We need a six-axis robot arm for our own machining and welding halls. We run the cells ourselves and pay for every repair. It has to carry 12 kg and reach 1,685 mm from the base axis to the wrist centre. The tool's centre of mass can sit 150 mm beyond the flange and 100 mm off its axis. Machines stand all round the arm, so it must turn half a turn each way from straight ahead. The three big axes should do at least 90 degrees a second and the wrist 300, and it should repeat within 0.1 mm. Keep it under 240 kg, because of our hoist.

It goes on our existing stand: four M16 bolts on a 290 mm square round the base axis, and two 12 mm dowels, 155 mm ahead of the axis and 95 mm to each side. The tool face is ISO 9409-1-40-4-M6. The cabinet is settled too, with six 220 V servo drives, 24 V for brakes and absolute encoders. Expect dust and oil mist.

A fitter with hand tools should be able to change any motor in a shift and find that axis's zero again without measuring gear. If an axis runs into its end of travel at full speed, I'll pay for small parts but not for a casting. We must be able to free one axis at a time with the drives off, and an arm that is parked for a year must still know its position. We'll build 300 a year. Aim for about €9,000 each, bought parts and assembly included.

## Design

**What 12 kg at full stretch asks of each axis**

1. The tool weighs 12 × 9.81 = 118 N. Its mass centre lies up to 293 mm from the wrist centre: 125 to the flange plus 150, and 100 sideways. J5 and J4 therefore hold about 34 Nm, and J6 holds 118 × 0.1 = 12 Nm. With the arm's own weight I estimate 260 Nm at J3 and 740 Nm at J2, still to be tested.

**Reaching all round without a dead sector**

2. The links are a 160 mm shoulder offset, a 760 mm lower arm, a 150 mm elbow offset and a 750 mm forearm. Reach is 160 + 760 + √(150² + 750²) = 1,685 mm.

3. J3's motor sits at the elbow. A parallel link would keep it at the shoulder, but a link can't pass its dead centres. The elbow would get less than 180° instead of 235°, and the operator would have more pivots to maintain. The price is about 10 kg of motor and reducer at 760 mm, or 76 Nm of J2's torque.

4. J1 needs a hollow centre for the cables, so a coaxial motor is out. The motor stands 100 mm off the axis and drives through 23 and 77 teeth of module 2, then a 36.75:1 hollow cycloidal reducer, 123:1 in all. A bearing right behind the pinion takes most of the tooth force off the motor.

5. J6's motor sits inside the wrist body. Nested shafts and bevel gears would keep its 1.3 kg out of the wrist, but they add backlash to set after every repair. J5's motor lies across the forearm and drives by a belt.

**Torque: needed against given**

6. Motor torque × ratio × efficiency (0.8 cycloidal, 0.7 strain wave), or the reducer's rating if that is lower:
- J1: no gravity load. It gives about 620 Nm, 1,850 at peak, after 2% lost in the spur gears.
- J2: needs 740. The motor gives 6.4 × 161 × 0.8 = 820; the reducer is good for 1,078.
- J3: needs 260. The motor gives 3.2 × 126 × 0.8 = 320; the reducer 412.
- J4: needs 34. The motor gives 1.27 × 80 × 0.7 = 71; the reducer 82.
- J5: needs 34 plus a little for the wrist itself. The reducer limits it to 44.
- J6: needs 12. The reducer limits it to 21.

7. J1 and J2 use the same type of 2 kW motor. J4 and J5 use the same type of 400 W motor, slotted plate and motor pulley. That means fewer spares and a lower price.

8. J4's strain-wave unit passes torque only. One preloaded crossed roller ring, 80 × 120 × 16, carries the forearm. Its 42 kN static rating at a pitch radius of about 50 mm gives roughly 2,100 Nm, against 153 at rest and 650 at J3's peak torque.

9. J2's peak of 2,450 Nm reaches the arm through twelve M12 on a 96 mm circle, 4.3 kN a screw. At a friction of 0.15 each must clamp with 28 kN, so an 8 mm steel ring spreads the heads' pressure on the aluminium.

**Iron below the shoulder, aluminium beyond it**

10. The base is grey iron and the turret ductile iron. Their weight doesn't load J2, and iron is stiff and cheap. From the lower arm outward the castings are A356, since iron at the same walls would weigh about 2.7 times as much. The lower arm is a closed box with 8 mm walls between its two cable mouths.

**Ends of travel that cost small parts**

11. On J1 a fixed block and a dog, each 30 mm across at 155 mm radius, would stop the arm at about 169°. A rocker that the dog throws 21° to either side lets it reach 181°. Peak torque puts about 17 kN on one soft steel cup, 20 / 16 mm. That is 17,000 / 113 mm² = 150 MPa, under S235's yield of 235, so the cup stays elastic. In a full-speed crash it folds.

12. J2 and J3 have a steel striker between two round blocks. Rubber cushions a slow run-in before steel meets steel. J4 has a pin and a bar.

**Cables that twist with the joints**

13. The harness lies in one loose turn in the base and rises through J1, with 1.15 m free between clamps: 180 / 1.15 = 157° a metre. The leads for J5 and J6 pass through J4 with 0.95 m free, which is 179° a metre, so they are torsion cable. The cables through J1 need it too, and the makers' permitted twist is still to be checked.

**Repairs by the owner**

14. Each axis is at zero when a straight 6 mm key drops into the notches on both sides of its joint. A board behind the rear plate has six sunken buttons, one per brake. One lithium cell backs up the encoders.

**Making it, at 300 a year**
- Large housings and covers: sand cast with draft, then milled. The volume doesn't pay for die-casting tools.
- Lower arm: both joint faces and pilots cut in one set-up, so that J2 and J3 stay parallel.
- Motor can: spun from aluminium sheet.
- Gears: turned, hobbed and case-hardened. Seats are ground.
- Shafts, rings, neck, pulleys and stop blocks: turned.
- Cradle, rocker, strikers and bar: milled from 42CrMo4.
- Panels, motor plates and pressure rings: laser-cut. Gaskets: cut from nitrile sheet.
- Cable guide and button guard: sintered PA12, with no tool to pay for.
- Bought: motors with brakes and encoders, reducers, bearings, seals, belts, plugs and screws.
- Diamond pins of the joints: bought with shanks ground to ±0.004 mm. An 8 mm reamed hole (H7) may measure 8.015, and the smallest shank is 8.02 − 0.004 = 8.016, so it still grips. At ±0.01 some would sit loose by 0.005.

**Assembly and service**
1. Fit the stop cradle and rocker to the base. Build the J1 reducer into the turret, lower the turret and screw it on from below.
2. Fit the J1 motor with its pinion, then J2's reducer and motor, then the lower arm.
3. Build the elbow with J3's drive, screw it to the arm, bring in the harness and clamp the wrist's leads.
4. Build J4 on the bench as one unit, slide it into the elbow, and add neck and forearm.
5. Set the wrist body in the fork, then add J5's drive, J6's drive and the tool flange.
6. Plug in the leads, close the covers and set the zeros.

J1's motor lifts out upward with its pinion. Support the arm and the tool before removing any motor but J1's, because the brake leaves with it. Support them in the same way before pressing any brake button but J1's: a freed J2 lets the whole arm fall.

**Check against the brief**
- Payload 12 kg with the offset tool: to be tested. By estimate the rated torques hold it on every axis; J2 is the tightest, with about a tenth in hand.
- Reach 1,685 mm: met.
- Half a turn each way: met. The stop lies at 181°.
- Speed: met by gearing, with 110°/s on J2, the slowest large axis (2,950 rpm / 161), and 420°/s on J4, the slowest of the wrist (5,600 rpm / 80). The 400 W motors must be ordered for at least 4,000 rpm, which 300°/s takes. Loaded cycles are to be tested.
- Repeatability 0.1 mm: to be tested.
- Under 240 kg: met by estimate, at about 210 kg. Two M12 threads in the turret take lifting eyes.
- Stand and tool face: met. The foot has four 18 mm holes for the M16 bolts on a 290 mm square and two 12 mm dowel holes 155 mm ahead, 95 mm to each side; the flange has four M6 on a 40 mm circle.
- Cabinet: met on voltage, with 220 V motors, 24 V brakes and absolute encoders. Before the motors are ordered, check that its drives give 7.5 A (22 at peak) on J1 and J2 and read these encoders.
- Dust and oil mist: to be tested. Gaskets, O-rings and lip seals close the joints.
- Any motor in a shift: to be tested. J4's and J6's are the longest jobs: one sits deep in the elbow, the other behind its reducer.
- Zero without measuring gear: met, with the key. How closely it restores taught points is to be tested.
- A crash costs small parts only: missed on J2, J3 and J5. J2 and J3 have no part that folds, so their castings are at risk. J5 has no hard stop and relies on the controller. J6 has none either, but nothing in the arm stands in its way. To be tested on J1 and J4; the folding force of J1's cup is only calculated. Before release J2 and J3 need a part at each stop that folds as J1's cup does, and J5 needs a hard stop with one. The model has none of these. Still to be worked out for each axis are the energy of a run-in at full speed, a folding force above the drive's peak and below what the casting bears, and the room to fold. They may cost a few degrees of travel.
- Freeing one axis: met, as long as the cabinet supplies its 24 V by a service key with the drives off. The owner has yet to confirm that it can.
- A year parked: met by calculation. 8.5 Ah at 0.6 mA lasts 19 months from new, so park the arm with a fresh cell.
- €9,000: not costed. Quotes for bought parts and castings, and the assembly hours, must be added up before release. Sand castings, motor types used twice, catalogue reducers and iron below the shoulder serve it.

design.py (build123d, millimetres) builds the pieces and their assembly, and ends with product, the parts list, where each made piece names the folder of its shop programs. Its other words: bodies: what moves as one, the first standing still; joins: how the copies of a body hold; joints: a tree, each at 0 in the pose drawn; couples: gears, screws, belts and cables; followers: pushed along until they touch; cables: drawn only; order: each copy with the way it comes from, and how far; show: about six seconds of the product at work; stands: false if it is held, hung or bolted down; mounted: what a wall, door or bench holds; pushed: stays until it is moved on; part_of: the larger machine; carries: the load of its use; yearly: how many are made in a year; spec: the ratings, loads, sizes and flows of such a product; drives: what moves each axis; tools: tool points with their payload; tolerances: datums, sizes and fits that matter, by piece. Part 1 of 5:

FILE: design.py
"""Six-axis industrial robot arm: 12 kg payload, 1685 mm reach."""

import math
from bisect import bisect
from collections import namedtuple
from functools import cache
from itertools import accumulate, pairwise

from build123d import *


Screws = namedtuple("Screws", "d length points standard", defaults=([(0, 0)], "ISO4762"))
Holes = namedtuple("Holes", "kind face points d depth fine_pitch", defaults=(None,))
Seat = namedtuple("Seat", "face steps")  # a stepped bore: (diameter, depth) from the face inward
LeadIn = namedtuple("LeadIn", "face d")  # the cone that takes an O-ring into a bore
RingGroove = namedtuple("RingGroove", "face bore")  # for an O-ring of that bore in a face
Notch = namedtuple("Notch", "face long deep")  # from its round end at the face's origin it runs out along X
Dowels = namedtuple("Dowels", "d length points")
Round = namedtuple("Round", "start outside inside")  # a turned piece: (diameter, end) along Z
Ring = namedtuple("Ring", "bore d width")
Motor = namedtuple("Motor", "square length pilot pilot_high flange shaft shaft_long key brake encoder screws")
Reducer = namedtuple("Reducer", "output body body_span flange flange_span bore length case_screws output_screws case_dowel output_dowel")


def polar(radius, angle):
    return (radius * math.cos(math.radians(angle)), radius * math.sin(math.radians(angle)))


def circle_of(d, count):
    """A bolt circle whose holes straddle the X axis."""
    return [polar(d / 2, (k + 0.5) * 360 / count) for k in range(count)]


def both_sides(*points):
    return [(side * x, y) for x, y in points for side in (1, -1)]


def corners(x, y):
    return both_sides((x, y), (x, -y))


def dowel(d, at):
    """The diamond pin that clocks a joint; it stands on the Y axis, between two screws."""
    return Dowels(d, DOWEL_LONG[d], [(0, at)])


def level(z, way=1, x=0, y=0):
    """A face square to Z that looks along way."""
    return Plane((x, y, z), (way, 0, 0), (0, 0, way))


def across(y, way=1, x=0, z=0):
    """A face square to Y that looks along way."""
    return Plane((x, y, z), (-way, 0, 0), (0, way, 0))


def ahead(x, way=1, z=0):
    """A face square to X that looks along way."""
    return Plane((x, 0, z), (0, way, 0), (way, 0, 0))


J2_AHEAD, J2_HIGH, ARM_LONG, J4_OFFSET, FOREARM_LONG, FLANGE_AHEAD = 160, 520, 760, 150, 750, 125
J2_POSE, J3_POSE, J5_POSE = -31, 73, 72
J2_RANGE, J3_RANGE, J5_RANGE = (-60, 140), (-155, 80), (-120, 120)
J1_SWING, J4_SWING, J6_SWING = 180, 170, 360
PAYLOAD = 12  # kg

# Shop sizes
DRAFT, STOCK, EDGE, PLAY, PRESS, SHEET, PANEL = 1.5, 3, 0.5, 0.04, 0.03, 3, 5
EDGE_BREAK = 0.5  # on the cut edges of the castings that a hand meets; they are drawn sharp
GASKET, SQUEEZED = 1, 0.8  # flat gaskets as cut and as fitted
PITCH = {3: 0.5, 4: 0.7, 5: 0.8, 6: 1, 8: 1.25, 10: 1.5, 12: 1.75}
CLEAR = {3: 3.4, 4: 4.5, 5: 5.5, 6: 6.6, 8: 9, 10: 11, 12: 13.5, 16: 18}
HEAD = {3: 5.5, 4: 7, 5: 8.5, 6: 10, 8: 13, 10: 16, 12: 18}
COUNTERBORE = {4: 8, 5: 10, 6: 11, 8: 15, 10: 18, 12: 20}
HEX_KEY = {3: 2.5, 4: 3, 5: 4, 6: 5, 8: 6, 10: 8, 12: 10}
SMALL_KEY = {4: 2.5, 5: 3, 8: 5, 10: 5}
DOWEL_LONG, SPRING_PIN_WALL = {4: 10, 6: 16, 8: 20}, {8: 1.5, 12: 2.5}
# A pilot or a round dowel locates each joint, and a diamond pin clocks it. Its lands lie square to the line between the two, and take up 0.08 of error in their distance
DIAMOND_LAND, DIAMOND_WAIST = 0.25, 0.75  # shares of the pin's diameter
DIAMOND_SHANK = {4: 4 + PRESS, 6: 6 + PRESS, 8: 8.02}  # the largest is less tight: the base's grey iron bears no more
JOINT_POSITION = 0.08  # the zone in which the pilot and the pin hole of a large reducer lie
ZERO_KEY, NOTCH_DEEP, RIM_NOTCH = 6, 4, 6  # an axis is at zero when a straight key of this width goes into the notches on both sides of its joint

MOTOR_130 = Motor(130, 250, 110, 5, 12, 22, 55, (8, 3), 55, 45, Screws(8, 25, circle_of(145, 4)))
MOTOR_80 = Motor(80, 185, 70, 3, 8, 19, 35, (6, 2.5), 40, 30, Screws(5, 20, circle_of(90, 4)))
MOTOR_60 = Motor(60, 135, 50, 3, 7, 14, 30, (5, 2), 32, 24, Screws(5, 12, circle_of(70, 4)))
MOTOR_J6 = MOTOR_60._replace(length=105, brake=28, encoder=22, screws=Screws(5, 16, circle_of(70, 4)))
J1_REDUCER = Reducer(180, 212, (10, 71), 250, (28, 58), 60, 73, Screws(10, 45, circle_of(233, 12)), Screws(12, 40, circle_of(142, 12)), dowel(8, 116), dowel(8, 71))
J2_REDUCER = Reducer(182, 208, (8, 68), 244, (18, 42), 29, 78, Screws(10, 40, circle_of(226, 12)), Screws(12, 50, circle_of(96, 12)), dowel(8, 113), dowel(8, 76))
J3_REDUCER = Reducer(118, 132, (8, 56), 160, (18, 38), 24, 64, Screws(6, 35, circle_of(146, 16)), Screws(10, 40, circle_of(84, 8)), dowel(6, 73), dowel(6, 48))
J4_REDUCER = Reducer(56, 90, (4, 44), 110, (32, 44), 27, 20, Screws(4, 20, circle_of(101, 12)), Screws(6, 60, circle_of(42, 8)), dowel(4, 50), dowel(4, 21))
J5_REDUCER = Reducer(50, 72, (6, 35), 93, (18, 28), 10, 16, Screws(5, 20, circle_of(83, 8)), Screws(5, 16, circle_of(32, 8)), dowel(4, 41), dowel(4, 19))
J6_REDUCER = Reducer(70, 56, (13, 30), 88, (13, 27), 12, 12.5, Screws(4, 50, circle_of(80, 8)), Screws(4, 12, circle_of(61, 8)), dowel(4, 39), dowel(4, 29))
BEARING_6816, BEARING_6813, BEARING_6908, CROSSED_ROLLERS = Ring(80, 100, 10), Ring(65, 85, 10), Ring(40, 62, 12), Ring(80, 120, 16)
J1_SEAL, J4_SEAL, END_WASHER = Ring(60, 80, 8), Ring(90, 110, 8), Ring(9, 28, 4)
# Steel rings spread the force of the class 12.9 screws to 150 MPa at most on the aluminium; J2 then grips with 5600 N m
PRESSURE_RINGS = {"J2": Ring(72, 118, 8), "J3": Ring(62, 106, 6), "Forearm": Ring(58, 86, 4), "J5": Ring(0, 42, 2)}
SEAL_OVERSIZE, BEARING_FLOAT = 0.3, 0.5  # the reducers locate J1 and J5 lengthwise, and its motor the pinion, so the ball bearings' outer rings float
CORD, CORD_GROOVE = 2, (2.7, 1.55)  # O-rings, squeezed 22%
CASE_RINGS = {"J1": 205, "J2": 200, "J3": 126}  # bores as sold: stretched 2%, they stay in their grooves
LEAD_IN, LEAD_IN_ANGLE = 2.5, 30
INPUT_TEETH = {"J2": (1.5, 16), "J3": (1.25, 16)}
END_SCREWS = {"J1": Screws(8, 55), "J2": Screws(8, 25), "J3": Screws(6, 20), "J6": Screws(5, 12)}
END_WALL = {"J2": 10, "J3": 8, "J6": 3}

# Base
FOOT, FOOT_HIGH, FOOT_CORNER, BASE_WALL = (350, 338), 22, 24, 10
COLUMN, BASE_TOP = 286, 246
SIDE_BOX, SIDE_BOX_HIGH, SIDE_FACE, NEAR_CORNER = (190, 351), 145, 170, 22
REAR_BOX_WIDE, REAR_BOX_HIGH, REAR_FACE = 224, 178, -250
J1_FACE, J1_WELL, DECK_UNDER, DECK_HOLE = 222, (253, 227), 200, 104
ANCHOR_WASHER = Ring(17, 30, 3)
ANCHORS = Screws(16, FOOT_HIGH + ANCHOR_WASHER.width, corners(145, 145), "anchor bolt")  # drawn down to the stand only
FOOT_DOWELS, FOOT_DOWEL = [(155, 95), (155, -95)], 12
REAR_PANEL, REAR_WINDOW, REAR_PANEL_HIGH = (196, 146), (160, 112), 94
SIDE_PANEL, SIDE_WINDOW, SIDE_PANEL_HIGH = (166, 110), (130, 76), 81
REAR_SCREWS = Screws(5, 16, corners(89, 64) + both_sides((89, 0)), "ISO7380")
SIDE_SCREWS = Screws(5, 12, corners(74, 46), "ISO7380")
SOCKETS, SOCKET_CUTOUT, SOCKET_FLANGE = both_sides((52, 22)), (35, 66), (43, 93, 5)  # heavy-duty connectors, size 10B
SOCKET_HOLES = corners(16, 41.5)
SOCKET_SCREWS = Screws(4, 10, [(x + u, y + v) for x, y in SOCKETS for u, v in SOCKET_HOLES])
# Each earth point is a spot face, masked from the paint, with a toothed washer
EARTH_SCREWS, BASE_EARTH_SCREW, EARTH_BOSS = Screws(5, 6, both_sides((68, -46))), Screws(5, 10), level(DECK_UNDER - 8, -1, -95)
EARTH_WASHER, EARTH_SPOT, LUG_THICK = Ring(5.3, 10, 0.6), (12, 0.5), 1
TERMINAL_SCREW, TERMINAL_SPOT, TERMINAL_WASHER, M8_WASHER = Screws(8, 16, [(157, 48)]), 22, Ring(8.4, 15, 0.8), Ring(8.4, 16, 1.6)  # on the foot, for the cell's earth strap
BRAKE_BOARD, BRAKE_BOARD_SCREWS = (54, 104), Screws(3, 6, corners(22, 47))
BUTTONS, BUTTON_HOLE = [(0, 32.5 - 13 * k) for k in range(6)], 8
BUTTON_GUARD, BUTTON_ROOM, BUTTON_GUARD_SCREWS = (20, 108, 8), (14, 80), Screws(4, 12, [(0, 47), (0, -47)], "ISO7380")
BATTERY_BOARD, BATTERY_BOARD_AT, BATTERY_BOARD_SCREWS = (64, 60), -28, Screws(3, 6, corners(27, 25))
BRAKE_INLET, BRAKE_OUTLETS = (-17, -20), [(22, y) for _, y in BUTTONS]  # sockets on the boards
BATTERY_INLET, BATTERY_OUTLETS = (-24, -4), [(16, 8.5 * (2.5 - k)) for k in range(6)]
BATTERY, BATTERY_AT, BATTERY_SCREWS = (31, 58, 20), 36, Screws(3, 6, both_sides((22, 0)))
CELL, CELL_HIGH = (26.2, 50), 15.5  # size C
BOARD, STANDOFF = 1.6, Ring(3, 4.2, 12)

# J1 stop: a dog under the turret throws a rocker from buffer to buffer of its cradle. A buffer is a thin steel cup that stays elastic to 26 kN; the drive's peak torque gives 17.
# A run-in at full speed, reach and load (450 J with the rotor) folds it by 14 at about 33 kN, within 9 degrees of J1. The dog then sees 35 kN and 290 MPa at most.
CRADLE_AT, STOP_PAD, CRADLE_FLOOR, CRADLE_CHEEK, CRADLE_CORNER = -205, 198, 18, 14, 4
CRADLE_SCREWS, CRADLE_GRIP, CRADLE_DOWELS = Screws(8, 20, [(-17, 32), (-17, -32), (24, 22), (24, -22)]), 7, Dowels(12, 32, [(6, 38), (6, -38)])
ROCKER_NOSE, ROCKER_WIDE, ROCKER_HUB, ROCKER_HIGH, ROCKER_FLOAT, ROCKER_SWING = 80, 16, 32, 25, 0.5, 21
POST_AT, POST_PLAY, POST_SCREW, ROCKER_BUSH = -24, 0.1, Screws(8, 16), Ring(20, 24, ROCKER_HIGH)
J1_BUFFER, J1_BUFFER_FOOT, J1_BUFFER_AT, J1_BUFFER_SCREW = Ring(16, 20, 28), 6, 52, Screws(6, 20)
FLANK_ANGLE = ROCKER_SWING - math.degrees(math.asin((ROCKER_HUB - ROCKER_WIDE) / 2 / ROCKER_NOSE))
CRADLE_HIGH, CHEEK_AT = CRADLE_FLOOR + ROCKER_HIGH + ROCKER_FLOAT, ROCKER_HUB / 2 + J1_BUFFER.width
CRADLE_LINE = [(68, 6), (68, CHEEK_AT + CRADLE_CHEEK), (22, CHEEK_AT + CRADLE_CHEEK), (-10, 26)]  # from the post: along the thrown rocker's flank, and square to it
DOG_AT, DOG_SUNK, DOG_LONG, DOG_SCREW, DOG_POCKET, POCKET_PLAY = 155, 36, 68, Screws(8, 80, standard="ISO10642"), 30, 0.1
DOG, DOG_LUG = Round(0, [(DOG_POCKET - POCKET_PLAY, DOG_LONG)], [(CLEAR[DOG_SCREW.d], DOG_LONG)]), (56, 62, 27, 24)

# Turret
TURRET_FOOT, TURRET_FLANGE, FLANGE_TOP, DRUM, DRUM_TOP = 250, 304, 288, 276, 365
SHOULDER, SHOULDER_BACK, UPRIGHT_NEAR, UPRIGHT_FAR, GUSSET_THICK = 270, 16, -54, 5, 16
UPRIGHT = [(-120, 345), (-116, 396), (64, 594), (200, 500), (236, 412), (176, 352), (118, 332)]
J1_MOTOR_OFF, J1_MOTOR_FACE, J2_MOTOR_FACE, MOTOR_PAD, PINION_BOSS = 100, 400, 40, 136, 146
ARM_FACE, OUTPUT_FACE, SHROUD_FACE = -80, -84, -76  # J2 and J3 alike
WINDOW_AT, WINDOW = (0, 424), (56, 62)
MODULE, PINION_TEETH, GEAR_TEETH, BACKLASH = 2, 23, 77, 0.08
GEAR_FOOT, GEAR_SPAN, GEAR_SCREWS, GEAR_GRIP, GEAR_PILOT = 298, (10, 30), Screws(6, 25, circle_of(104, 6)), 16, 76
J1_BEARING_AT, J1_SEAL_AT, J1_SHOULDER = 332, 346, (95, 13)  # the shoulder stands clear above the outer ring only
CENTRE_GEAR = Round(0, [(120, GEAR_SPAN[0]), (MODULE * (GEAR_TEETH + 2), GEAR_SPAN[1]), (85, 34), (BEARING_6816.bore + PRESS / 2, 44)], [(GEAR_PILOT, 5), (66, 44)])
# A ball bearing right behind the pinion's teeth takes their force of 870 N at peak torque; 240 N is left for the motor's front bearing
PINION_SPAN, PINION_WALL, PINION_CORED, PINION_HOUSING = (67, 93), (332, 372), 58, 82
# The pinion's room has a dished floor, which keeps its grease from the blind holes of the case screws
HEAD_POCKET, PINION_FLOOR, FLOOR_RIM = (20, 293), (40, 301), 307
PINION_BEARING_AT = PINION_SPAN[0] - BEARING_6908.width
PINION = Round(10, [(38, PINION_BEARING_AT), (BEARING_6908.bore + PRESS / 2, PINION_SPAN[0]), (MODULE * (PINION_TEETH + 2), PINION_SPAN[1])], [(MOTOR_130.shaft, PINION_SPAN[1])])
CABLE_TUBE, TUBE_SCREWS = Round(-3, [(86, 0), (J1_SEAL.bore - PLAY, 136)], [(54, 136)]), Screws(4, 8, circle_of(75, 4))
TUBE_CONE, TUBE_MOUTH = (56, 6), 2.5  # a cone for the seal's lip above, a bell mouth for the cables below
LIFT_POINTS, LIFT_THREAD, LIFT_SEAT = [(4, -5, 530), (J2_AHEAD, -3, 654)], Screws(12, 22), 32  # for two eyebolts DIN 580 M12, on both sides of the mass centre
EYE_ROOM = (60, 45)  # milled out of the slope, so that the rear eye of 54 turns freely down to its seat

# The guide lines the top of the cable tube and roofs the J1 seal; its grommet grips the cables and closes the way into the base
GUIDE_SEAT, GUIDE_SKIRT, GUIDE_BORE, GUIDE_LIP, GUIDE_PLAY = 62, 53, 49, 53, 0.3
GUIDE_UNDER, GUIDE_SPIGOT, GUIDE_HIGH, GUIDE_EAR, GUIDE_SCREWS = 27, 5, 8, (50, 36, 4), Screws(4, 12, [(-42, 11), (-42, -11)])
GROMMET, GROMMET_THICK, GROMMET_GRIP, GROMMET_SLIT = 56, 6, 0.4, 0.5
CONDUIT_WAY, LEAD_WAYS = (7.5, -1), {"J1 power": (-14, -14), "J1 encoder": (-20, -6), "J2 power": (-19, 4), "J2 encoder": (-15, 14)}
LEADS = {"J1 power": 9, "J1 encoder": 6, "J2 power": 9, "J2 encoder": 6, "J3 power": 8, "wrist power": 6, "encoder": 5}

# Grease goes in on one side of each cycloidal reducer and out on the other
# J1: in at the pinion, out through carrier and deck, with vents on top. J2 and J3: in through the arm's hub, out on the motor's side.
GREASE_PLUG, GREASE_PITCH, GREASE_WAY, PLUG_SEAT = Screws(10, 8, standard="DIN906"), 1, 8, 16
J1_PLUGS, J2_PLUGS = [(-84, -14), (-84, 14)], [(0, 88), (0, -88)]
DRAIN_AT, DRAIN_HIGH, DRAIN_FACE, DRAIN_RING, J3_OUTLET_AT = 68, 210, 135, 12, -11

# Stops of J2 and J3: a steel striker on the arm, between two round blocks on its neighbour; pockets take their shear
# A rubber buffer is shut in at each hollow end of the striker. It cushions a run-in at teaching speed; squeezed by a quarter, it lets the block seat on the steel.
# The drive's peak torque (J2 15.7 kN, J3 8.3 kN) then puts 90 MPa on that seat and 80 at most on the aluminium of the pockets.
Stop = namedtuple("Stop", "radius skew sunk proud screw striker_screw buffer")
J2_STOP = Stop(156, 15, 22, 18, Screws(8, 55, standard="ISO10642"), Screws(8, 45, standard="ISO10642"), 12)
J3_STOP = Stop(116, 0, 20, 9, Screws(8, 45, standard="ISO10642"), Screws(8, 35, standard="ISO10642"), 6)
STOP_POCKET, STOP_THREAD, J3_STOP_THREAD, STOP_GAP, STOP_BOSS, THREAD_BOSS, EAR = 30, 17, 18, 1, 70, 54, (74, 52)
STRIKER_WIDE, STRIKER_HORN, TENON, TENON_DEEP = 38, 7.5, (50, 30), 12
BUFFER, BUFFER_FLOOR, BUFFER_SQUEEZE, STOP_TOUCH, OVERRUN = 20, 1, 5, 48, 1  # a block touches so far from the striker's middle, and so many degrees past the range


def stop_angle(stop, chord=STOP_TOUCH):
    """The angle at the joint between two points on the stop's circle."""
    return 2 * math.degrees(math.asin(chord / 2 / stop.radius))


J2_EAR_FACE, J3_EAR_FACE = [ARM_FACE + STOP_GAP + stop.proud for stop in (J2_STOP, J3_STOP)]
J2_STOPS = [polar(J2_STOP.radius, 90 - end + J2_STOP.skew + way * (stop_angle(J2_STOP) + OVERRUN)) for end, way in zip(J2_RANGE, (1, -1))]
J3_STOPS = [polar(J3_STOP.radius, end - 90 + way * (stop_angle(J3_STOP) + OVERRUN)) for end, way in zip(J3_RANGE, (-1, 1))]
ARM_STOPS = [(J2_STOP, polar(J2_STOP.radius, J2_STOP.skew)), (J3_STOP, (ARM_LONG - J3_STOP.radius, 0))]

# Lower arm: X from J2 to J3, Z outward from its joint faces. Rows: place, half width, height, fullness
ARM_ROWS = [(-122, 34, 27, 2.2), (-106, 68, 58, 2.2), (-80, 96, 98, 2.3), (-45, 116, 130, 2.5), (0, 124, 147, 2.7), (50, 118, 153, 3), (100, 103, 153, 3.6), (150, 88, 149, 4.2),
            (225, 74, 140, 4.8), (315, 65, 127, 5), (410, 60, 114, 5), (510, 60, 101, 5), (600, 64, 90, 5), (670, 71, 79, 4.6), (720, 77, 64, 4), (760, 77, 48, 4), (795, 66, 33, 4)]
ARM_UNDER, ARM_PARTING, ARM_WALL = 3, 18, 8
J2_HUB, J2_HUB_HIGH, J2_FLOOR, J3_HUB, J3_HUB_HIGH, J3_FLOOR = 270, 32, 24, 168, 38, 20
ARM_LUGS = [(250, 26, 141), (548, 76, 100)]  # pads for a tool's cable: place, width, height
HUB_BOSS, HUB_BOSS_AT, HUB_BOSS_TOP = 24, (10, 82), 134
LOWER_MOUTH, UPPER_MOUTH = [(-56, 54), (0, 63), (108, 46)], [(634, 36), (ARM_LONG, 68)]  # circles along the arm: place, radius

# Harness clamps
CONDUIT, SLEEVE, CLAMP, CLAMP_SQUEEZE = 28, 36, (56, 20, 19), 1
CLAMP_SCREWS = Screws(5, 50, both_sides((21, 0)))
ARM_CLAMPS = [(100, 46), (644, 28)]  # place along the arm, height of the pad
BASE_CLAMP = Plane((-140, -52, 158), (0, 1, 0), (0, 0, -1))  # under the rear box's roof
BRACKET_TOP, BRACKET_LEGS, BRACKET_CLAMP = 405, (44, 27), 31
BRACKET_SCREWS = Screws(5, 12, both_sides((18, -19)))
# The four leads of J5 and J6 are clamped on both sides of J4, to the far walls of elbow and forearm
BUNDLE, LEAD_CLAMP, LEAD_CLAMP_SCREWS = 14, (36, 16, 10), Screws(4, 35, both_sides((12, 0)))
ELBOW_CLAMP_AT, FOREARM_CLAMP_AT = (62, 174), (600, -12)

# Elbow housing: X along the forearm, Z from J3 toward J4
ELBOW_DRUM, ELBOW_BOX, ELBOW_RISE, ELBOW_CORNER, ELBOW_WALL = 192, (140, 192), 16, 20, 8
ELBOW_REAR, ELBOW_FRONT, CAN_FACE, J3_MOTOR_FACE = -22, 126, 76, 20
ELBOW_POSTS = both_sides((56, 97), (56, -65))  # about J4
CASE_SCREWS, CASE_GRIP, CASE_WASHER, CASE_DOWELS = Screws(8, 40, ELBOW_POSTS), 22, M8_WASHER, Dowels(6, 16, both_sides((41, -71)))
CAP, CAP_RISE, CAP_HIGH, CAP_FOOT, CAP_FLANGE, COVER_WALL = (108, 122), 17, 66, -50, 7, 4.5
CAP_SCREWS = Screws(5, 16, both_sides((61, -14), (61, 38), (61, 90)))
ELBOW_WINDOW, ELBOW_WINDOW_RISE, ELBOW_FRAME = (96, 142), 28, 18
CAN, CAN_LONG, CAN_CORNER, CAN_BEND, CAN_SHEET, CAN_RIM = 166, 186, 14, 2, 2, 188
CAN_SCREWS = Screws(4, 10, circle_of(178, 6))
INLET_AT, INLET_FACE, INLET_BORE = (86, 222), -71, 32
SIDE_BOSS, SIDE_BOSS_AT, SIDE_BOSS_FACE = 26, (32, 220), -74

# Gear case and J4, by their distance from J3 along the forearm
CASE_FRONT, NOSE, NOSE_END, J4_FACE, J4_BEARING_AT, J4_SEAL_AT, RETAINER_FACE = 168, 140, 238, 204, 220, 237, 250
NOSE_LINE = [(NOSE + 12, 182), (NOSE, 188), (NOSE, NOSE_END - EDGE), (NOSE - 2 * EDGE, NOSE_END)]
COLLAR, COLLAR_BACK, COLLAR_FACE, NECK_FACE, NECK_PILOT, SHAFT_FLOOR = 122, 252, 268, 368, 58, 254
LINER, LINER_BUSH, BUSH_MOUTH = Ring(22, 25, 134), Ring(19, 30, 10), 5  # a flared bush lines each end of the liner
# One preloaded crossed roller ring carries the forearm: 2060 N m static, against 153 at rest and 650 at J3's peak torque. The reducer's cup passes torque only
# The retainer clamps its outer ring and the clamp ring its inner one; each stays a gap short of the face that it is screwed to.
J4_BEARING_END, CLAMP_GAP, SHAFT_SPIGOT = J4_BEARING_AT + CROSSED_ROLLERS.width, 0.1, 62
J4_SHAFT = Round(J4_FACE - 3, [(SHAFT_SPIGOT, J4_BEARING_AT + CLAMP_GAP), (CROSSED_ROLLERS.bore, J4_BEARING_END), (J4_SEAL.bore, COLLAR_BACK), (COLLAR, COLLAR_FACE)],
                 [(J4_REDUCER.output, J4_FACE), (LINER.d + 0.05, SHAFT_FLOOR), (NECK_PILOT, COLLAR_FACE)])
CLAMP_RING, CLAMP_RING_SCREWS = Round(J4_BEARING_AT - 7, [(J4_SEAL.bore, J4_BEARING_AT)], [(SHAFT_SPIGOT + 0.2, J4_BEARING_AT)]), Screws(4, 16, circle_of(71, 12))
RETAINER = Round(J4_BEARING_END, [(CROSSED_ROLLERS.d - POCKET_PLAY, NOSE_END + CLAMP_GAP), (NOSE, RETAINER_FACE)], [(J4_SEAL.d, J4_SEAL_AT + J4_SEAL.width), (J4_SEAL.bore + 4, RETAINER_FACE)])
RETAINER_SCREWS, RETAINER_SUNK, RETAINER_DOWEL = Screws(4, 20, circle_of(130, 12)), 4.5, dowel(4, -65)
NECK_FLANGE = 282
NECK = Round(COLLAR_FACE - 5, [(NECK_PILOT - PLAY, COLLAR_FACE), (COLLAR, NECK_FLANGE), (92, NECK_FACE), (NECK_PILOT - PLAY, NECK_FACE + 5)], [(50, NECK_FACE + 5)])
NECK_SCREWS, FOREARM_SCREWS = Screws(6, 25, circle_of(108, 8)), Screws(8, 45, circle_of(73, 8))
NECK_DOWEL, FOREARM_DOWEL = dowel(6, -54), dowel(6, -37)
STOP_BAR, STOP_BAR_FOOT, STOP_BAR_AT, STOP_BAR_SEAT, STOP_BAR_SCREWS = (14, 80, 15), (44, 50), 226, 68, Screws(6, 25, both_sides((9, -32), (9, -15)))
STOP_PIN, STOP_PIN_AT, STOP_PIN_DEEP = (8, 30), 260, 15

# Belt stages of J4 and J5, to HTD 5M
PULLEY_TEETH, BELT_PITCH, PULLEY_D, BELT_WIDE, BELT_BACK = 32, 5, 49.8, 9, 1.7
GROOVE_DEEP, GROOVE_ROOT, GROOVE_TIP, GROOVE_FLANK = 2.16, 1.56, 0.48, 7  # the pulley's groove: depth, two radii, degrees a side
TOOTH_HIGH, TOOTH_TIP, TOOTH_ROOT = 2.06, 1.49, 0.43  # the belt's tooth: height and two radii
J4_CENTRES, J5_CENTRES = 65, 220
PULLEY_FACE = 11
PULLEY = Round(0, [(PULLEY_D, PULLEY_FACE), (55, 13), (30, 20)], [(MOTOR_60.shaft, 20)])
HOLLOW_PULLEY = Round(0, [(PULLEY_D, PULLEY_FACE), (55, 13), (48, 18)], [(J4_REDUCER.bore, 15), (40, 18)])
PULLEY_SCREWS, SET_SCREW, SET_SCREW_AT = Screws(3, 20, circle_of(33.5, 6)), Screws(4, 6, standard="ISO4026"), 16
PLATE_THICK, PLATE_SCREWS, PLATE_SLOT = 6, Screws(5, 16, both_sides((44, -14), (44, 8))), 3

# Forearm, by the distance from J3
FOREARM_REAR, FOREARM_HIGH, FORK_END, FOREARM_SIDE, FOREARM_WALL = 378, 152, 162, 78, 8
FORK_ROOT, FORK_GAP, CHEEK_FACE, BULKHEAD, WEB_HOLE = 640, 49, 62, 390, 88
COVER_REAR, COVER_HIGH, COVER_GRIP = 394, 28, 10
COVER_SCREWS = Screws(4, 20, [(x, side * y) for x, y in [(-345, 65), (-235, 67), (-125, 68), (-15, 70), (58, 41)] for side in (1, -1)])  # about J5
COUPLER_AT, COUPLER_SCREWS = 660, Screws(4, 12, [(0, 24), (0, -24)])

# Wrist, by the distance from J5
WRIST, WRIST_REAR, WRIST_FRONT, WRIST_SIDE, WRIST_BOSS, WRIST_ROOM = 92, -56, 52, 47, 76, 64
WRIST_CORNER, LEAD_CHANNEL, CHANNEL_CORNER, CHANNEL_AT = 8, (30, 22), 4.5, -25  # milled, they leave the J6 motor 1.5 at least
J5_FACE, J5_FLOOR, TRUNNION_BORE, J6_FACE, ADAPTER_FRONT = 44, 38, 44, 107, 80
J5_DATUM = 20  # a bore in line with the trunnion's seat, from which the reducer's seat is taken
TRUNNION = Round(-6, [(TRUNNION_BORE - PLAY, 0), (BEARING_6813.bore, 14.5), (70, 18)], [(36, 18)])
SPACER, TRUNNION_SCREWS = Round(0, [(70, 4.5)], [(65.2, 4.5)]), Screws(4, 25, circle_of(54, 4))
CARTRIDGE, CARTRIDGE_NOTCH = Round(0, [(110, 5), (88, 32)], [(80, 32)]), (34, 24)
CARTRIDGE_SCREWS = Screws(4, 12, circle_of(99, 4))
ADAPTER = Round(WRIST_FRONT, [(WRIST, ADAPTER_FRONT)], [(MOTOR_J6.pilot, 56), (42, 76), (J6_REDUCER.body, ADAPTER_FRONT)])
ADAPTER_DOWELS = Dowels(4, 12, [(0, 39), (0, -39)])
WRIST_CAP, WRIST_CAP_SCREWS = Round(0, [(WRIST, 8)], [(64, 5)]), Screws(4, 12, corners(15, 37))
WRIST_CAP_GRIP = 3.5
# Tool face to ISO 9409-1-40-4-M6
TOOL_RIM, TOOL_SHOULDER = 109, 118  # the rim is as large as the adapter, so that one key lies in both zero notches, over the reducer's flange
TOOL_FLANGE = Round(J6_FACE - 3, [(WRIST, TOOL_RIM), (78, TOOL_SHOULDER), (49.98, FLANGE_AHEAD)], [(J6_REDUCER.output, J6_FACE)])
TOOL_RECESS = Seat(level(FLANGE_AHEAD), [(25, 6)])
TOOL_SCREWS, TOOL_PIN, TOOL_FLANGE_GRIP = Screws(6, 20, circle_of(40, 4)), (6, [(0, 20)]), 6


# Features that many pieces share

def contour(start, steps, way):
    """Corners (diameter, z) of a stepped outside (way 1) or bore (way -1), each free edge chamfered."""
    points = []
    for k, (d, end) in enumerate(steps):
        first = k == 0 or way * (d - steps[k - 1][0]) > 2 * EDGE
        last = k == len(steps) - 1 or way * (d - steps[k + 1][0]) > 2 * EDGE
        points += [(d - way * 2 * EDGE, start), (d, start + EDGE)] if first else [(d, start)]
        points += [(d, end - EDGE), (d - way * 2 * EDGE, end)] if last else [(d, end)]
        start = end
    return points


def bore_contour(piece):
    points, (d, end) = contour(piece.start, piece.inside, -1), piece.inside[-1]
    return points if end == piece.outside[-1][1] else points[:-2] + [(d, end), (0, end), (0, piece.outside[-1][1])]


def revolved(*points):
    """A solid about Z from its corners (diameter, z)."""
    with BuildPart() as solid:
        with BuildSketch(Plane.XZ):
            with BuildLine():
                Polyline([(d / 2, z) for d, z in points], close=True)
            make_face()
        revolve(axis=Axis.Z)
    return solid.part


def turned(piece):
    return revolved(*contour(piece.start, piece.outside, 1), *bore_contour(piece)[::-1])


def sleeve(bore, d, z0, z1):
    return revolved((bore, z0), (d, z0), (d, z1), (bore, z1))


def stepped(start, *steps):
    """A plain stack of cylinders (diameter, end)."""
    starts = [start] + [end for _, end in steps]
    return revolved((0, start), *[p for z, (d, end) in zip(starts, steps) for p in ((d, z), (d, end))], (0, starts[-1]))


def block(face, size, corner, high, taper=DRAFT, edge=0):
    """A drafted block with round corners that stands on a face."""
    with BuildPart() as solid:
        with BuildSketch():
            RectangleRounded(*size, corner)
        extrude(amount=high)
        if taper:
            draft(solid.faces().sort_by(Axis.Z)[1:-1], Plane.XY, taper)
        if edge:
            fillet(solid.edges().group_by(Axis.Z)[-1], edge)
    return face * solid.part


def boss(face, d, high, taper=DRAFT, edge=0):
    """A drafted round boss that stands on a face."""
    with BuildPart() as solid:
        add(revolved((0, 0), (d, 0), (d - 2 * high * math.tan(math.radians(taper)), high), (0, high)))
        if edge:
            fillet(solid.edges().group_by(Axis.Z)[-1], edge)
    return face * solid.part


def ear(face, at, high):
    """A drafted ear that reaches out from a ring about the face's origin, to carry a stop block."""
    return block(face * Rot(0, 0, math.degrees(math.atan2(at[1], at[0]))) * Pos(math.hypot(*at) - 12, 0), EAR, 25, high, 2, 3)


def blend(casting, radius):
    """Fillets the corner between a casting and what was last added to it."""
    fillet(casting.edges(Select.NEW), radius)


def tapped(face, screws, depth, through=False):
    return Holes("tap through" if through else "tap", face, screws.points, screws.d, depth)


def drilled(face, screws, depth):
    return Holes("drill", face, screws.points, CLEAR[screws.d], depth)


def counterbored(face, screws, depth):
    return Holes("counterbore", face, screws.points, COUNTERBORE[screws.d], depth)


def grease_ports(face, points, depth):
    return Holes("tap through", face, points, GREASE_PLUG.d, depth, GREASE_PITCH)


def grease_way(face, depth):
    """A plug's seat and thread, and the drilling behind them."""
    return [Holes("counterbore", face.offset(STOCK), GREASE_PLUG.points, PLUG_SEAT, STOCK), Holes("tap", face, GREASE_PLUG.points, GREASE_PLUG.d, GREASE_PLUG.length + 2, GREASE_PITCH),
            Holes("blind", face, GREASE_PLUG.points, GREASE_WAY, depth)]


def reamed(face, dowels, through=None):
    return Holes("ream through" if through else "ream", face, dowels.points, dowels.d, through or dowels.length / 2 + 1)


def jig_reamed(face, dowels):
    """Reamed right down to the drill's point."""
    return reamed(face, dowels)._replace(kind="ream blind")


def motor_seat(face, motor, depth):
    """The recess for the O-ring under a motor's flange, and the pilot bore."""
    wide, deep = CORD_GROOVE
    return [Seat(face, [(motor.pilot + 2 * wide, deep)]), Seat(face.offset(-deep), [(motor.pilot, depth - deep)])]


def zero_notch(face, angle, inner, outer, deep=NOTCH_DEEP):
    """A radial notch in a face, between two radii."""
    centre = inner + ZERO_KEY / 2
    return Notch(Plane(face.location * Rot(0, 0, angle) * Pos(centre, 0)), outer - centre + 1, deep)


def pitch_of(holes):
    return holes.fine_pitch or PITCH.get(holes.d, 0)


def drill_of(holes):
    """Diameter and depth of the drill that opens these holes."""
    if holes.kind.startswith("tap"):
        pitch = pitch_of(holes)
        return round(holes.d - pitch + 0.001, 1), holes.depth + 3 * pitch * (holes.kind == "tap")
    if holes.kind.startswith("ream"):
        return holes.d - 0.2, holes.depth + 1.5 * (holes.kind == "ream")
    return holes.d, holes.depth


def hole_cut(holes):
    drill, depth = drill_of(holes)
    wall = [(0, 0), (holes.d, 0), (holes.d, -holes.depth)]
    if holes.kind in ("tap", "ream"):
        wall += [(drill, -holes.depth), (drill, -depth)]
    if holes.kind in ("tap", "ream", "blind", "ream blind"):
        depth += 0.45 * drill * math.tan(math.radians(20))
        wall += [(drill / 10, -depth)]
    return revolved(*wall, (0, -depth))


def notch_cut(notch):
    with BuildPart() as cut:
        with BuildSketch(notch.face):
            Circle(ZERO_KEY / 2)
            Rectangle(notch.long, ZERO_KEY, align=(Align.MIN, Align.CENTER))
        extrude(amount=-notch.deep)
    return cut.part


def face_groove(bore, z0):
    wide, deep = CORD_GROOVE
    return sleeve(bore + CORD - wide, bore + CORD + wide, z0, z0 + deep)


def machine(features):
    """Cuts seats, notches and holes into the piece that is being built."""
    for feature in features:
        if isinstance(feature, Seat):
            d, depth = feature.steps[-1]
            wall = contour(0, feature.steps, -1)[:-2] + [(d, depth), (0, depth)]
            add(feature.face * revolved((0, 0), *[(d, -z) for d, z in wall]), mode=Mode.SUBTRACT)
        elif isinstance(feature, LeadIn):
            add(boss(feature.face.offset(-LEAD_IN), feature.d, LEAD_IN, -LEAD_IN_ANGLE), mode=Mode.SUBTRACT)
        elif isinstance(feature, RingGroove):
            add(feature.face * face_groove(feature.bore, -CORD_GROOVE[1]), mode=Mode.SUBTRACT)
        elif isinstance(feature, Notch):
            add(notch_cut(feature), mode=Mode.SUBTRACT)
        else:
            hole = hole_cut(feature)
            with Locations(feature.face), Locations(*feature.points):
                add(hole, mode=Mode.SUBTRACT)


def face_off(*faces):
    """Takes the casting's stock off down to these faces."""
    for face in faces:
        split(bisect_by=face, keep=Keep.BOTTOM)


def tooth_gaps(module, teeth, z0, z1):
    """The gaps of an involute spur gear of 20 degrees; a tooth stands on +X."""
    pitch, angle = module * teeth / 2, math.radians(20)
    base, root, tip = pitch * math.cos(angle), pitch - 1.25 * module, pitch + 1.1 * module
    flank = []
    for k in range(5):
        radius = max(base, root) + (tip - max(base, root)) * k / 4
        roll = math.acos(base / radius)
        half = math.pi / 2 / teeth + BACKLASH / 2 / pitch + math.tan(roll) - roll - math.tan(angle) + angle
        flank.append((radius, math.degrees(half)))
    with BuildSketch() as gap:
        with BuildLine():
            for side in (1, -1):
                Spline([polar(r, side * a) for r, a in flank])
                if root < base:
                    Line(polar(root, side * flank[0][1]), polar(base, side * flank[0][1]))
            Line(polar(root, flank[0][1]), polar(root, -flank[0][1]))
            Polyline(polar(*flank[-1]), (tip + module, 0), polar(tip, -flank[-1][1]))
        make_face()
    with BuildPart() as gaps:
        with BuildSketch(level(z0)):
            with PolarLocations(0, teeth, 180 / teeth):
                add(gap.sketch)
        extrude(amount=z1 - z0)
    return gaps.part


def key_of(motor, z0, z1, room=0):
    """The DIN 6885 key of a motor's shaft, on +X; with room, its keyway."""
    wide, proud = motor.key
    with BuildPart() as key:
        with BuildSketch(level(z0)):
            Rectangle(motor.shaft / 2 + proud + room, wide, align=(Align.MIN, Align.CENTER))
        extrude(amount=z1 - z0)
    return key.part


# Base

REAR_SEAT, SIDE_SEAT = ahead(REAR_FACE, -1, REAR_PANEL_HIGH), across(SIDE_FACE, z=SIDE_PANEL_HIGH)
CRADLE_SEAT, WINDOW_CORNER, WINDOW_DEEP = level(STOP_PAD, x=CRADLE_AT), 10, 18
BASE_CUTS = [
    Seat(level(BASE_TOP), [(J1_WELL[0], BASE_TOP - J1_WELL[1]), (J1_REDUCER.output, BASE_TOP - J1_FACE)]),
    counterbored(level(DECK_UNDER - STOCK, -1), J1_REDUCER.output_screws, STOCK),
    drilled(level(J1_FACE), J1_REDUCER.output_screws, J1_FACE - DECK_UNDER),
    drilled(level(FOOT_HIGH + 2), ANCHORS, FOOT_HIGH + 2),
    Holes("counterbore", level(FOOT_HIGH + 2), ANCHORS.points, ANCHOR_WASHER.d + 4, 2),
    Holes("ream through", level(0, -1), [(-x, y) for x, y in FOOT_DOWELS], FOOT_DOWEL, FOOT_HIGH + 2),
    tapped(CRADLE_SEAT, CRADLE_SCREWS, 16),
    tapped(REAR_SEAT, REAR_SCREWS, WINDOW_DEEP, through=True),
    tapped(SIDE_SEAT, SIDE_SCREWS, WINDOW_DEEP, through=True),
    reamed(CRADLE_SEAT, CRADLE_DOWELS),
    reamed(level(J1_FACE), J1_REDUCER.output_dowel),
    Holes("counterbore", level(J1_FACE), [(DRAIN_AT, 0)], DRAIN_RING + 2 * CORD, CORD_GROOVE[1]),
    Holes("blind", level(J1_FACE), [(DRAIN_AT, 0)], GREASE_WAY - 1, J1_FACE - DRAIN_HIGH),
]
EARTH_CUTS = [Holes("counterbore", EARTH_BOSS.offset(STOCK), BASE_EARTH_SCREW.points, 20, STOCK), tapped(EARTH_BOSS, BASE_EARTH_SCREW, 11)]
TERMINAL_CUTS = [Holes("counterbore", level(FOOT_HIGH + 2), TERMINAL_SCREW.points, TERMINAL_SPOT, 2), tapped(level(FOOT_HIGH), TERMINAL_SCREW, FOOT_HIGH, through=True)]
DRAIN_SEAT = ahead(DRAIN_FACE, 1, DRAIN_HIGH)
DRAIN_CUTS, BASE_CLAMP_CUTS = grease_way(DRAIN_SEAT, DRAIN_FACE - DRAIN_AT + GREASE_WAY / 2), [tapped(BASE_CLAMP, CLAMP_SCREWS, 10)]
BASE_NOTCH = zero_notch(level(BASE_TOP), 90, J1_WELL[0] / 2 + 2, COLUMN / 2)


def by_flank(side, along, out):
    """A point of the cradle, from the post: along the flank of the rocker as it is thrown to that side, and square to it."""
    x, y, _ = Vector(along, out).rotate(Axis.Z, FLANK_ANGLE)
    return (POST_AT + x, side * y)


def cradle_outline(beyond=0):
    with BuildSketch() as outline:
        Polygon(*[by_flank(side, *corner) for side in (1, -1) for corner in CRADLE_LINE[::side]], align=None)
        fillet(outline.vertices(), CRADLE_CORNER)
        if beyond:
            offset(amount=beyond)
    return outline.face()


def stop_pad():
    with BuildPart() as pad:
        extrude(CRADLE_SEAT.offset(-28) * cradle_outline(2.5), 28 + STOCK, taper=3)
    return pad.part


def side_boxes():
    with BuildPart() as boxes:
        with BuildSketch(level(-STOCK)) as plan:
            Rectangle(*SIDE_BOX)
            fillet(plan.vertices().group_by(Axis.Y)[0], NEAR_CORNER)
            fillet(plan.vertices().group_by(Axis.Y)[-1], 14)
        extrude(amount=SIDE_BOX_HIGH + STOCK)
        draft(boxes.faces().sort_by(Axis.Z)[1:-1], level(-STOCK), 1.2)
        fillet(boxes.edges().group_by(Axis.Z)[-1], 7)
    return boxes.part


@cache
def base_skin():
    parting, rear = level(-STOCK), REAR_FACE - 5.5
    with BuildPart() as skin:
        add(boss(parting, COLUMN, BASE_TOP + 2 * STOCK))
        add(side_boxes())
        blend(skin, 6)
        add(block(level(-STOCK, x=rear / 2), (-rear, REAR_BOX_WIDE), 14, REAR_BOX_HIGH + STOCK, 1.2, 7))
        blend(skin, 6)
        add(block(parting, FOOT, FOOT_CORNER, FOOT_HIGH + 2 + STOCK, edge=3))
        blend(skin, 4)
        add(stop_pad())
        blend(skin, 4)
    return skin.part


@cache
def base_room():
    """Column and boxes are open below; the deck has the cable hole and the reducer's well"""
    parting, rear = level(-STOCK), REAR_FACE + BASE_WALL
    with BuildPart() as room:
        add(boss(parting, COLUMN - 2 * BASE_WALL, DECK_UNDER, edge=14))
        add(block(level(-STOCK, y=-3), (SIDE_BOX[0] - 2 * BASE_WALL, SIDE_BOX[1] - 2 * BASE_WALL - 6), 8, SIDE_BOX_HIGH + STOCK - BASE_WALL, edge=3))
        add(block(level(-STOCK, x=rear / 2), (-rear, REAR_BOX_WIDE - 2 * BASE_WALL), 9, REAR_BOX_HIGH + STOCK - BASE_WALL, edge=3))
        add(stepped(DECK_UNDER - 20, (DECK_HOLE, J1_FACE + STOCK), (J1_REDUCER.output - 2 * STOCK, J1_WELL[1] + STOCK), (J1_WELL[0] - 2 * STOCK, BASE_TOP + STOCK)))
        add(boss(EARTH_BOSS.offset(-8), 18, 8 + STOCK, 5), mode=Mode.SUBTRACT)
        drop = REAR_BOX_HIGH - BASE_WALL - BASE_CLAMP.origin.Z
        add(block(BASE_CLAMP.offset(-drop), (CLAMP[0] + 2, CLAMP[1] + 2), 6, drop, 3), mode=Mode.SUBTRACT)
    return room.part


def make_base():
    with BuildPart() as base:
        add(base_skin())
        add(base_room(), mode=Mode.SUBTRACT)
        face_off(level(0, -1), level(BASE_TOP), REAR_SEAT, SIDE_SEAT)
        with BuildSketch(CRADLE_SEAT):
            add(cradle_outline(5))
        extrude(amount=STOCK, mode=Mode.SUBTRACT)
        for seat, window in ((REAR_SEAT, REAR_WINDOW), (SIDE_SEAT, SIDE_WINDOW)):
            with BuildSketch(seat):
                RectangleRounded(*window, WINDOW_CORNER)
            extrude(amount=-WINDOW_DEEP, mode=Mode.SUBTRACT)
        machine([*BASE_CUTS, *EARTH_CUTS, *TERMINAL_CUTS, *DRAIN_CUTS, *BASE_CLAMP_CUTS, BASE_NOTCH])
    return base.part


# Turret

def on_j2(y, way):
    return across(y, way, J2_AHEAD, J2_HIGH)


J1_MOTOR_SEAT, J2_MOTOR_SEAT = level(J1_MOTOR_FACE, y=J1_MOTOR_OFF), on_j2(J2_MOTOR_FACE, 1)
J1_CASE_SEAT, J2_CASE_SEAT = J1_FACE + J1_REDUCER.flange_span[1], OUTPUT_FACE + J2_REDUCER.flange_span[1]
BRACKET_SEAT = across(UPRIGHT_NEAR, -1, WINDOW_AT[0], BRACKET_TOP)
DOG_SEAT, J1_INLET = level(TURRET_FOOT + DOG_SUNK, -1, DOG_AT), across(PINION_BOSS, z=318)
TURRET_CUTS = [
    Seat(level(TURRET_FOOT, -1), [(J1_REDUCER.flange + 2, J1_CASE_SEAT - TURRET_FOOT), (J1_REDUCER.body, 46)]),
    LeadIn(level(J1_CASE_SEAT, -1), J1_REDUCER.body),
    Seat(level(J1_BEARING_AT, -1), [(BEARING_6816.d, BEARING_6816.width + BEARING_FLOAT), J1_SHOULDER,
                                    (J1_SEAL.d, J1_SEAL_AT + J1_SEAL.width - J1_BEARING_AT), (GUIDE_SEAT, DRUM_TOP + GUIDE_HIGH - J1_BEARING_AT)]),
    tapped(level(J1_CASE_SEAT, -1), J1_REDUCER.case_screws, 18),
    reamed(level(J1_CASE_SEAT, -1), J1_REDUCER.case_dowel),
    Holes("counterbore", DOG_SEAT.offset(DOG_SUNK), DOG_SCREW.points, DOG_POCKET, DOG_SUNK),
    tapped(DOG_SEAT, DOG_SCREW, 14),
    zero_notch(level(TURRET_FOOT, -1), 90, J1_WELL[0] / 2 + 2, TURRET_FLANGE / 2),
    *motor_seat(J1_MOTOR_SEAT, MOTOR_130, 7),
    Seat(level(PINION_WALL[1], y=J1_MOTOR_OFF), [(BEARING_6908.d, PINION_WALL[1] - PINION_WALL[0] + 1)]),
    tapped(J1_MOTOR_SEAT, MOTOR_130.screws, 16),
    grease_ports(J1_INLET, [(0, 0)], 18),
    Seat(on_j2(SHROUD_FACE, -1), [(J2_REDUCER.flange + 2, J2_CASE_SEAT - SHROUD_FACE), (J2_REDUCER.body, 62)]),
    LeadIn(on_j2(J2_CASE_SEAT, -1), J2_REDUCER.body),
    tapped(on_j2(J2_CASE_SEAT, -1), J2_REDUCER.case_screws, 19),
    reamed(on_j2(J2_CASE_SEAT, -1), J2_REDUCER.case_dowel),
    Holes("counterbore", on_j2(J2_EAR_FACE, -1), J2_STOPS, STOP_POCKET, J2_STOP.sunk),
    Holes("tap", on_j2(J2_EAR_FACE + J2_STOP.sunk, -1), J2_STOPS, J2_STOP.screw.d, STOP_THREAD),
    zero_notch(on_j2(SHROUD_FACE, -1), 0, SHOULDER / 2 - 10, SHOULDER / 2),
    tapped(BRACKET_SEAT, BRACKET_SCREWS, GUSSET_THICK, through=True),
    *motor_seat(J2_MOTOR_SEAT, MOTOR_130, J2_MOTOR_FACE + 1),
    tapped(J2_MOTOR_SEAT, MOTOR_130.screws, 16),
    grease_ports(on_j2(SHOULDER_BACK, 1), J2_PLUGS, 17),
]

WELL_CUTS = [grease_ports(level(DRUM_TOP), J1_PLUGS, 16), tapped(level(DRUM_TOP), GUIDE_SCREWS, 10)]
LIFT_SEATS = [level(z, 1, x, y) for x, y, z in LIFT_POINTS]
LIFT_CUTS = [*[Holes("counterbore", seat.offset(high), LIFT_THREAD.points, d, high) for seat, (d, high) in zip(LIFT_SEATS, (EYE_ROOM, (LIFT_SEAT, 2 * STOCK)))],
             *[tapped(seat, LIFT_THREAD, LIFT_THREAD.length) for seat in LIFT_SEATS]]


def dog_lug():
    long, high, half, crown = DOG_LUG
    with BuildPart() as lug:
        with BuildSketch(across(0, -1, DOG_AT - 3, TURRET_FOOT - STOCK + high / 2)) as side:
            Rectangle(long, high)
            fillet(side.vertices().sort_by_distance((long, high, 0))[0], crown)
        extrude(amount=half, both=True, taper=DRAFT)
        fillet(lug.edges().filter_by(lambda e: abs(e.center().Y) > half - 1 and e.center().Z > TURRET_FOOT and e.center().X > DRUM / 2 - 5), 8)
    return lug.part


@cache
def turret_skin():
    with BuildPart() as upright:
        with BuildSketch(Plane.XZ) as side:
            Polygon(*UPRIGHT[::-1], align=None)
            fillet(side.vertices().filter_by(lambda v: v.X < J2_AHEAD + 20), 12)
        extrude(amount=-UPRIGHT_NEAR, taper=DRAFT)
        extrude(Plane.XZ * side.sketch_local, amount=-UPRIGHT_FAR, taper=DRAFT)
        for end in (0, -1):
            fillet(upright.edges().group_by(Axis.Y)[end], 4)
    with BuildPart() as skin:
        with BuildSketch(Plane.XZ) as drum:
            foot = TURRET_FOOT - STOCK
            Polygon((0, foot), (TURRET_FLANGE / 2, foot), (TURRET_FLANGE / 2, FLANGE_TOP), (DRUM / 2, FLANGE_TOP + 8), (DRUM / 2, DRUM_TOP - 3), (0, DRUM_TOP + 8), align=None)
            fillet(drum.vertices().filter_by(lambda v: v.X > 0 and v.Y > TURRET_FOOT), 8)
        revolve(axis=Axis.Z)
        add(upright.part)
        blend(skin, 8)
        add([boss(on_j2(0, -1), SHOULDER + 2, STOCK - SHROUD_FACE), boss(on_j2(0, 1), SHOULDER + 2, SHOULDER_BACK, edge=3)])
        blend(skin, 7)
        add(block(on_j2(0, 1), (MOTOR_PAD, MOTOR_PAD), 18, J2_MOTOR_FACE + STOCK))
        blend(skin, 6)
        pad = J1_MOTOR_FACE + STOCK + 3 - (DRUM_TOP - 16)
        add(block(across(0, 1, z=DRUM_TOP - 16 + pad / 2), (MOTOR_PAD + 4, pad), 8, J1_MOTOR_OFF + MOTOR_PAD / 2, 1.2))
        add(block(across(0, 1, z=335), (96, 100), 24, PINION_BOSS, edge=18))  # round the pinion
        add(dog_lug())
        for x, z in J2_STOPS:
            add(ear(on_j2(0, -1), (x, z), -J2_EAR_FACE))
            add(ear(on_j2(0, 1), (-x, z), 12))
    return skin.part


@cache
def turret_rooms():
    """The J1 gear room, the J2 gear room and the cable well behind the gusset"""
    with BuildPart() as j1:
        foot, wide, pilot = TURRET_FOOT - STOCK, J1_REDUCER.flange - 4, J1_REDUCER.body - 2 * STOCK
        with BuildSketch(Plane.XZ) as section:
            Polygon((0, foot), (wide / 2, foot), (wide / 2, J1_CASE_SEAT - STOCK), (pilot / 2, J1_CASE_SEAT - STOCK), (pilot / 2, 312), (124, 318), (124, 351), (64, 351),
                    (62, J1_BEARING_AT - STOCK), (47, J1_BEARING_AT - STOCK), (47, 339), (GUIDE_SEAT / 2 - STOCK, 339), (GUIDE_SEAT / 2 - STOCK, DRUM_TOP + 10), (0, DRUM_TOP + 10), align=None)
            fillet(section.vertices().filter_by(lambda v: v.X > 63 and v.Y > 310), 6)
        revolve(axis=Axis.Z)
        add(boss(level(DRUM_TOP, -1, y=J1_MOTOR_OFF), PINION_HOUSING, DRUM_TOP - PINION_WALL[0], edge=3), mode=Mode.SUBTRACT)
        (pocket, bottom), (flat, floor) = HEAD_POCKET, PINION_FLOOR
        add(level(0, y=J1_MOTOR_OFF) * revolved((0, bottom), (pocket, bottom), (pocket, floor), (flat, floor), (PINION_CORED, FLOOR_RIM), (0, FLOOR_RIM)))
        add(level(0, y=J1_MOTOR_OFF) * stepped(FLOOR_RIM, (PINION_CORED, PINION_WALL[1]), (MOTOR_130.pilot - 2 * STOCK, J1_MOTOR_FACE + 8)))
    with BuildPart() as j2:
        add(on_j2(0, 1) * stepped(SHROUD_FACE - STOCK, (J2_REDUCER.flange - 4, J2_CASE_SEAT - STOCK), (J2_REDUCER.body - 2 * STOCK, 0), (MOTOR_130.pilot - 2 * STOCK, J2_MOTOR_FACE + STOCK)))
        fillet(j2.edges().filter_by(GeomType.CIRCLE).filter_by_position(Axis.Y, -1, 1), 5)
    with BuildPart() as well:
        with BuildSketch(across(UPRIGHT_NEAR + GUSSET_THICK, -1)):
            Polygon((-160, DRUM_TOP), (42, DRUM_TOP), (42, 432), (16, 476), (-22, 476), (-56, 508), (-160, 430), align=None)
        extrude(amount=UPRIGHT_NEAR + GUSSET_THICK - (J1_MOTOR_OFF - MOTOR_PAD / 2))
        fillet(well.edges(), 5)
        add(block(ahead(30, 1, DRUM_TOP + 18) * Pos(-23, 0), (28, 34), 10, 112, 2, 5))  # hollows the web under the shoulder
        add(block(across(0, -1, *WINDOW_AT), WINDOW, 22, 20 - UPRIGHT_NEAR))
    return j1.part, j2.part, well.part


def make_turret():
    with BuildPart() as turret:
        add(turret_skin())
        for room in turret_rooms():
            add(room, mode=Mode.SUBTRACT)
        face_off(level(TURRET_FOOT, -1))
        add(boss(on_j2(SHROUD_FACE, -1), SHOULDER + 2, STOCK, 0), mode=Mode.SUBTRACT)
        add(sleeve(0, 130, J1_BEARING_AT - STOCK, J1_BEARING_AT), mode=Mode.SUBTRACT)
        with BuildSketch(J2_MOTOR_SEAT, J1_MOTOR_SEAT):
            Rectangle(MOTOR_PAD + 8, MOTOR_PAD + 2)
        extrude(amount=2 * STOCK, mode=Mode.SUBTRACT)
        machine(TURRET_CUTS + WELL_CUTS + LIFT_CUTS)
    return turret.part


# Lower arm

def arm_section(x, half, under, high, full):
    """A section across the arm: two superelliptic halves that meet, with draft, at the parting."""
    halves = []
    for rise, power in ((high - ARM_PARTING, full), (under - ARM_PARTING, 5)):
        lean = abs(rise) * math.tan(math.radians(2 * DRAFT))
        fine = []
        for k in range(401):
            cos, sin = polar(1, 180 * k / 400)
            up = abs(sin) ** (2 / power) if 0 < k < 400 else 0
            fine.append(Vector(x, (half - lean * up) * math.copysign(abs(cos) ** (2 / power), cos), ARM_PARTING + rise * up))
        run = [0, *accumulate((b - a).length for a, b in pairwise(fine))]
        points = [fine[0]]
        for k in range(1, 12):
            i = bisect(run, run[-1] * k / 12) - 1
            points.append(fine[i] + (fine[i + 1] - fine[i]) * ((run[-1] * k / 12 - run[i]) / (run[i + 1] - run[i])))
        ways = [Vector(0, -lean, way * rise).normalized() * (run[-1] / 12) for way in (1, -1)]
        halves.append(Edge.make_spline(points + [fine[-1]], ways, parameters=list(range(13)), scale=False))
    return Face(Wire(halves))


def faired(rows, count=32):
    """Rows at even steps, on curves that pass through the given ones and never overshoot."""
    steps = [math.dist(a[:4], b[:4]) for a, b in pairwise(rows)]
    rates = [[(v - u) / h for u, v in zip(a, b)] for (a, b), h in zip(pairwise(rows), steps)]
    slopes = [rates[0], *([2 * p * q / (p + q) if p * q > 0 else 0 for p, q in zip(a, b)] for a, b in pairwise(rates)), rates[-1]]
    run, even = [0, *accumulate(steps)], []
    for i in range(count):
        s = i * run[-1] / (count - 1)
        k = min(bisect(run, s), len(steps)) - 1
        t, h = (s - run[k]) / steps[k], steps[k]
        even.append([(1 - t) ** 2 * ((1 + 2 * t) * a + t * h * p) + t * t * ((3 - 2 * t) * b + (t - 1) * h * q) for a, b, p, q in zip(rows[k], rows[k + 1], slopes[k], slopes[k + 1])])
    return even


def arm_loft(rows, wall=0):
    with BuildPart() as body:
        loft([arm_section(*row) for row in faired([(x, half - wall, ARM_UNDER + wall, high - wall, full) for x, half, high, full in rows])])
    return body.part


def oval(circles, inset):
    """Circles along the arm, joined by their tangents."""
    slopes = [math.degrees(math.acos((r0 - r1) / (x1 - x0))) for (x0, r0), (x1, r1) in pairwise(circles)]
    spans = list(zip(circles, pairwise([360 - slopes[0], *slopes, -slopes[-1]])))
    spans += [(circle, (-a1, -a0)) for circle, (a0, a1) in spans[-2:0:-1]]
    with BuildSketch() as outline:
        with BuildLine():
            arcs = [CenterArc((x, 0), r - inset, a1, a0 - a1) for (x, r), (a0, a1) in spans[::-1]]
            for first, second in pairwise(arcs + arcs[:1]):
                Line(first @ 1, second @ 0)
        make_face()
    return outline.face()


def mouth(circles, floor, top):
    with BuildPart() as opening:
        loft([level(floor) * oval(circles, 0), level(top) * oval(circles, (top - floor) / 50)], ruled=True)
        fillet(opening.edges().group_by(Axis.Z)[0], 3)
    return opening.part


ARM_PILOT = ARM_FACE - OUTPUT_FACE
CLAMP_PADS = [Plane((x, 0, z), (0, 1, 0), (0, 0, 1)) for x, z in ARM_CLAMPS]
LUG_HOLES = [[(x, y) for y in ((0,) if wide < 40 else (12 - wide / 2, wide / 2 - 12))] for x, wide, _ in ARM_LUGS]
LUG_CUTS = [  # a thread or two in each pad, and under each a drain hole
    *[Holes("tap through", level(top), points, 8, 30) for points, (_, _, top) in zip(LUG_HOLES, ARM_LUGS)],
    Holes("drill", level(0, -1), [(-x, y) for points in LUG_HOLES for x, y in points], 7, 18),
]
HUBS = [(0, J2_REDUCER, J2_FLOOR, PRESSURE_RINGS["J2"]), (ARM_LONG, J3_REDUCER, J3_FLOOR, PRESSURE_RINGS["J3"])]
ARM_SEATS = [Seat(level(0, -1, x), [(reducer.output, ARM_PILOT)]) for x, reducer, _, _ in HUBS]
ARM_NOTCHES = [zero_notch(level(0, -1), -90, J2_HUB / 2 - 10, J2_HUB / 2), zero_notch(level(0, -1, ARM_LONG), 90, J3_HUB / 2 - 10, J3_HUB / 2)]
RING_SEATS = [Holes("counterbore", level(floor + STOCK), [(x, 0)], ring.d + 1, STOCK) for x, _, floor, ring in HUBS]
STRIKER_SEATS = [Plane((*at, 0), Vector(at) - Vector(x, 0), (0, 0, -1)) for (_, at), (x, *_) in zip(ARM_STOPS, HUBS)]
ARM_DOWELS = [reamed(level(ARM_PILOT, -1, x), reducer.output_dowel) for x, reducer, _, _ in HUBS]
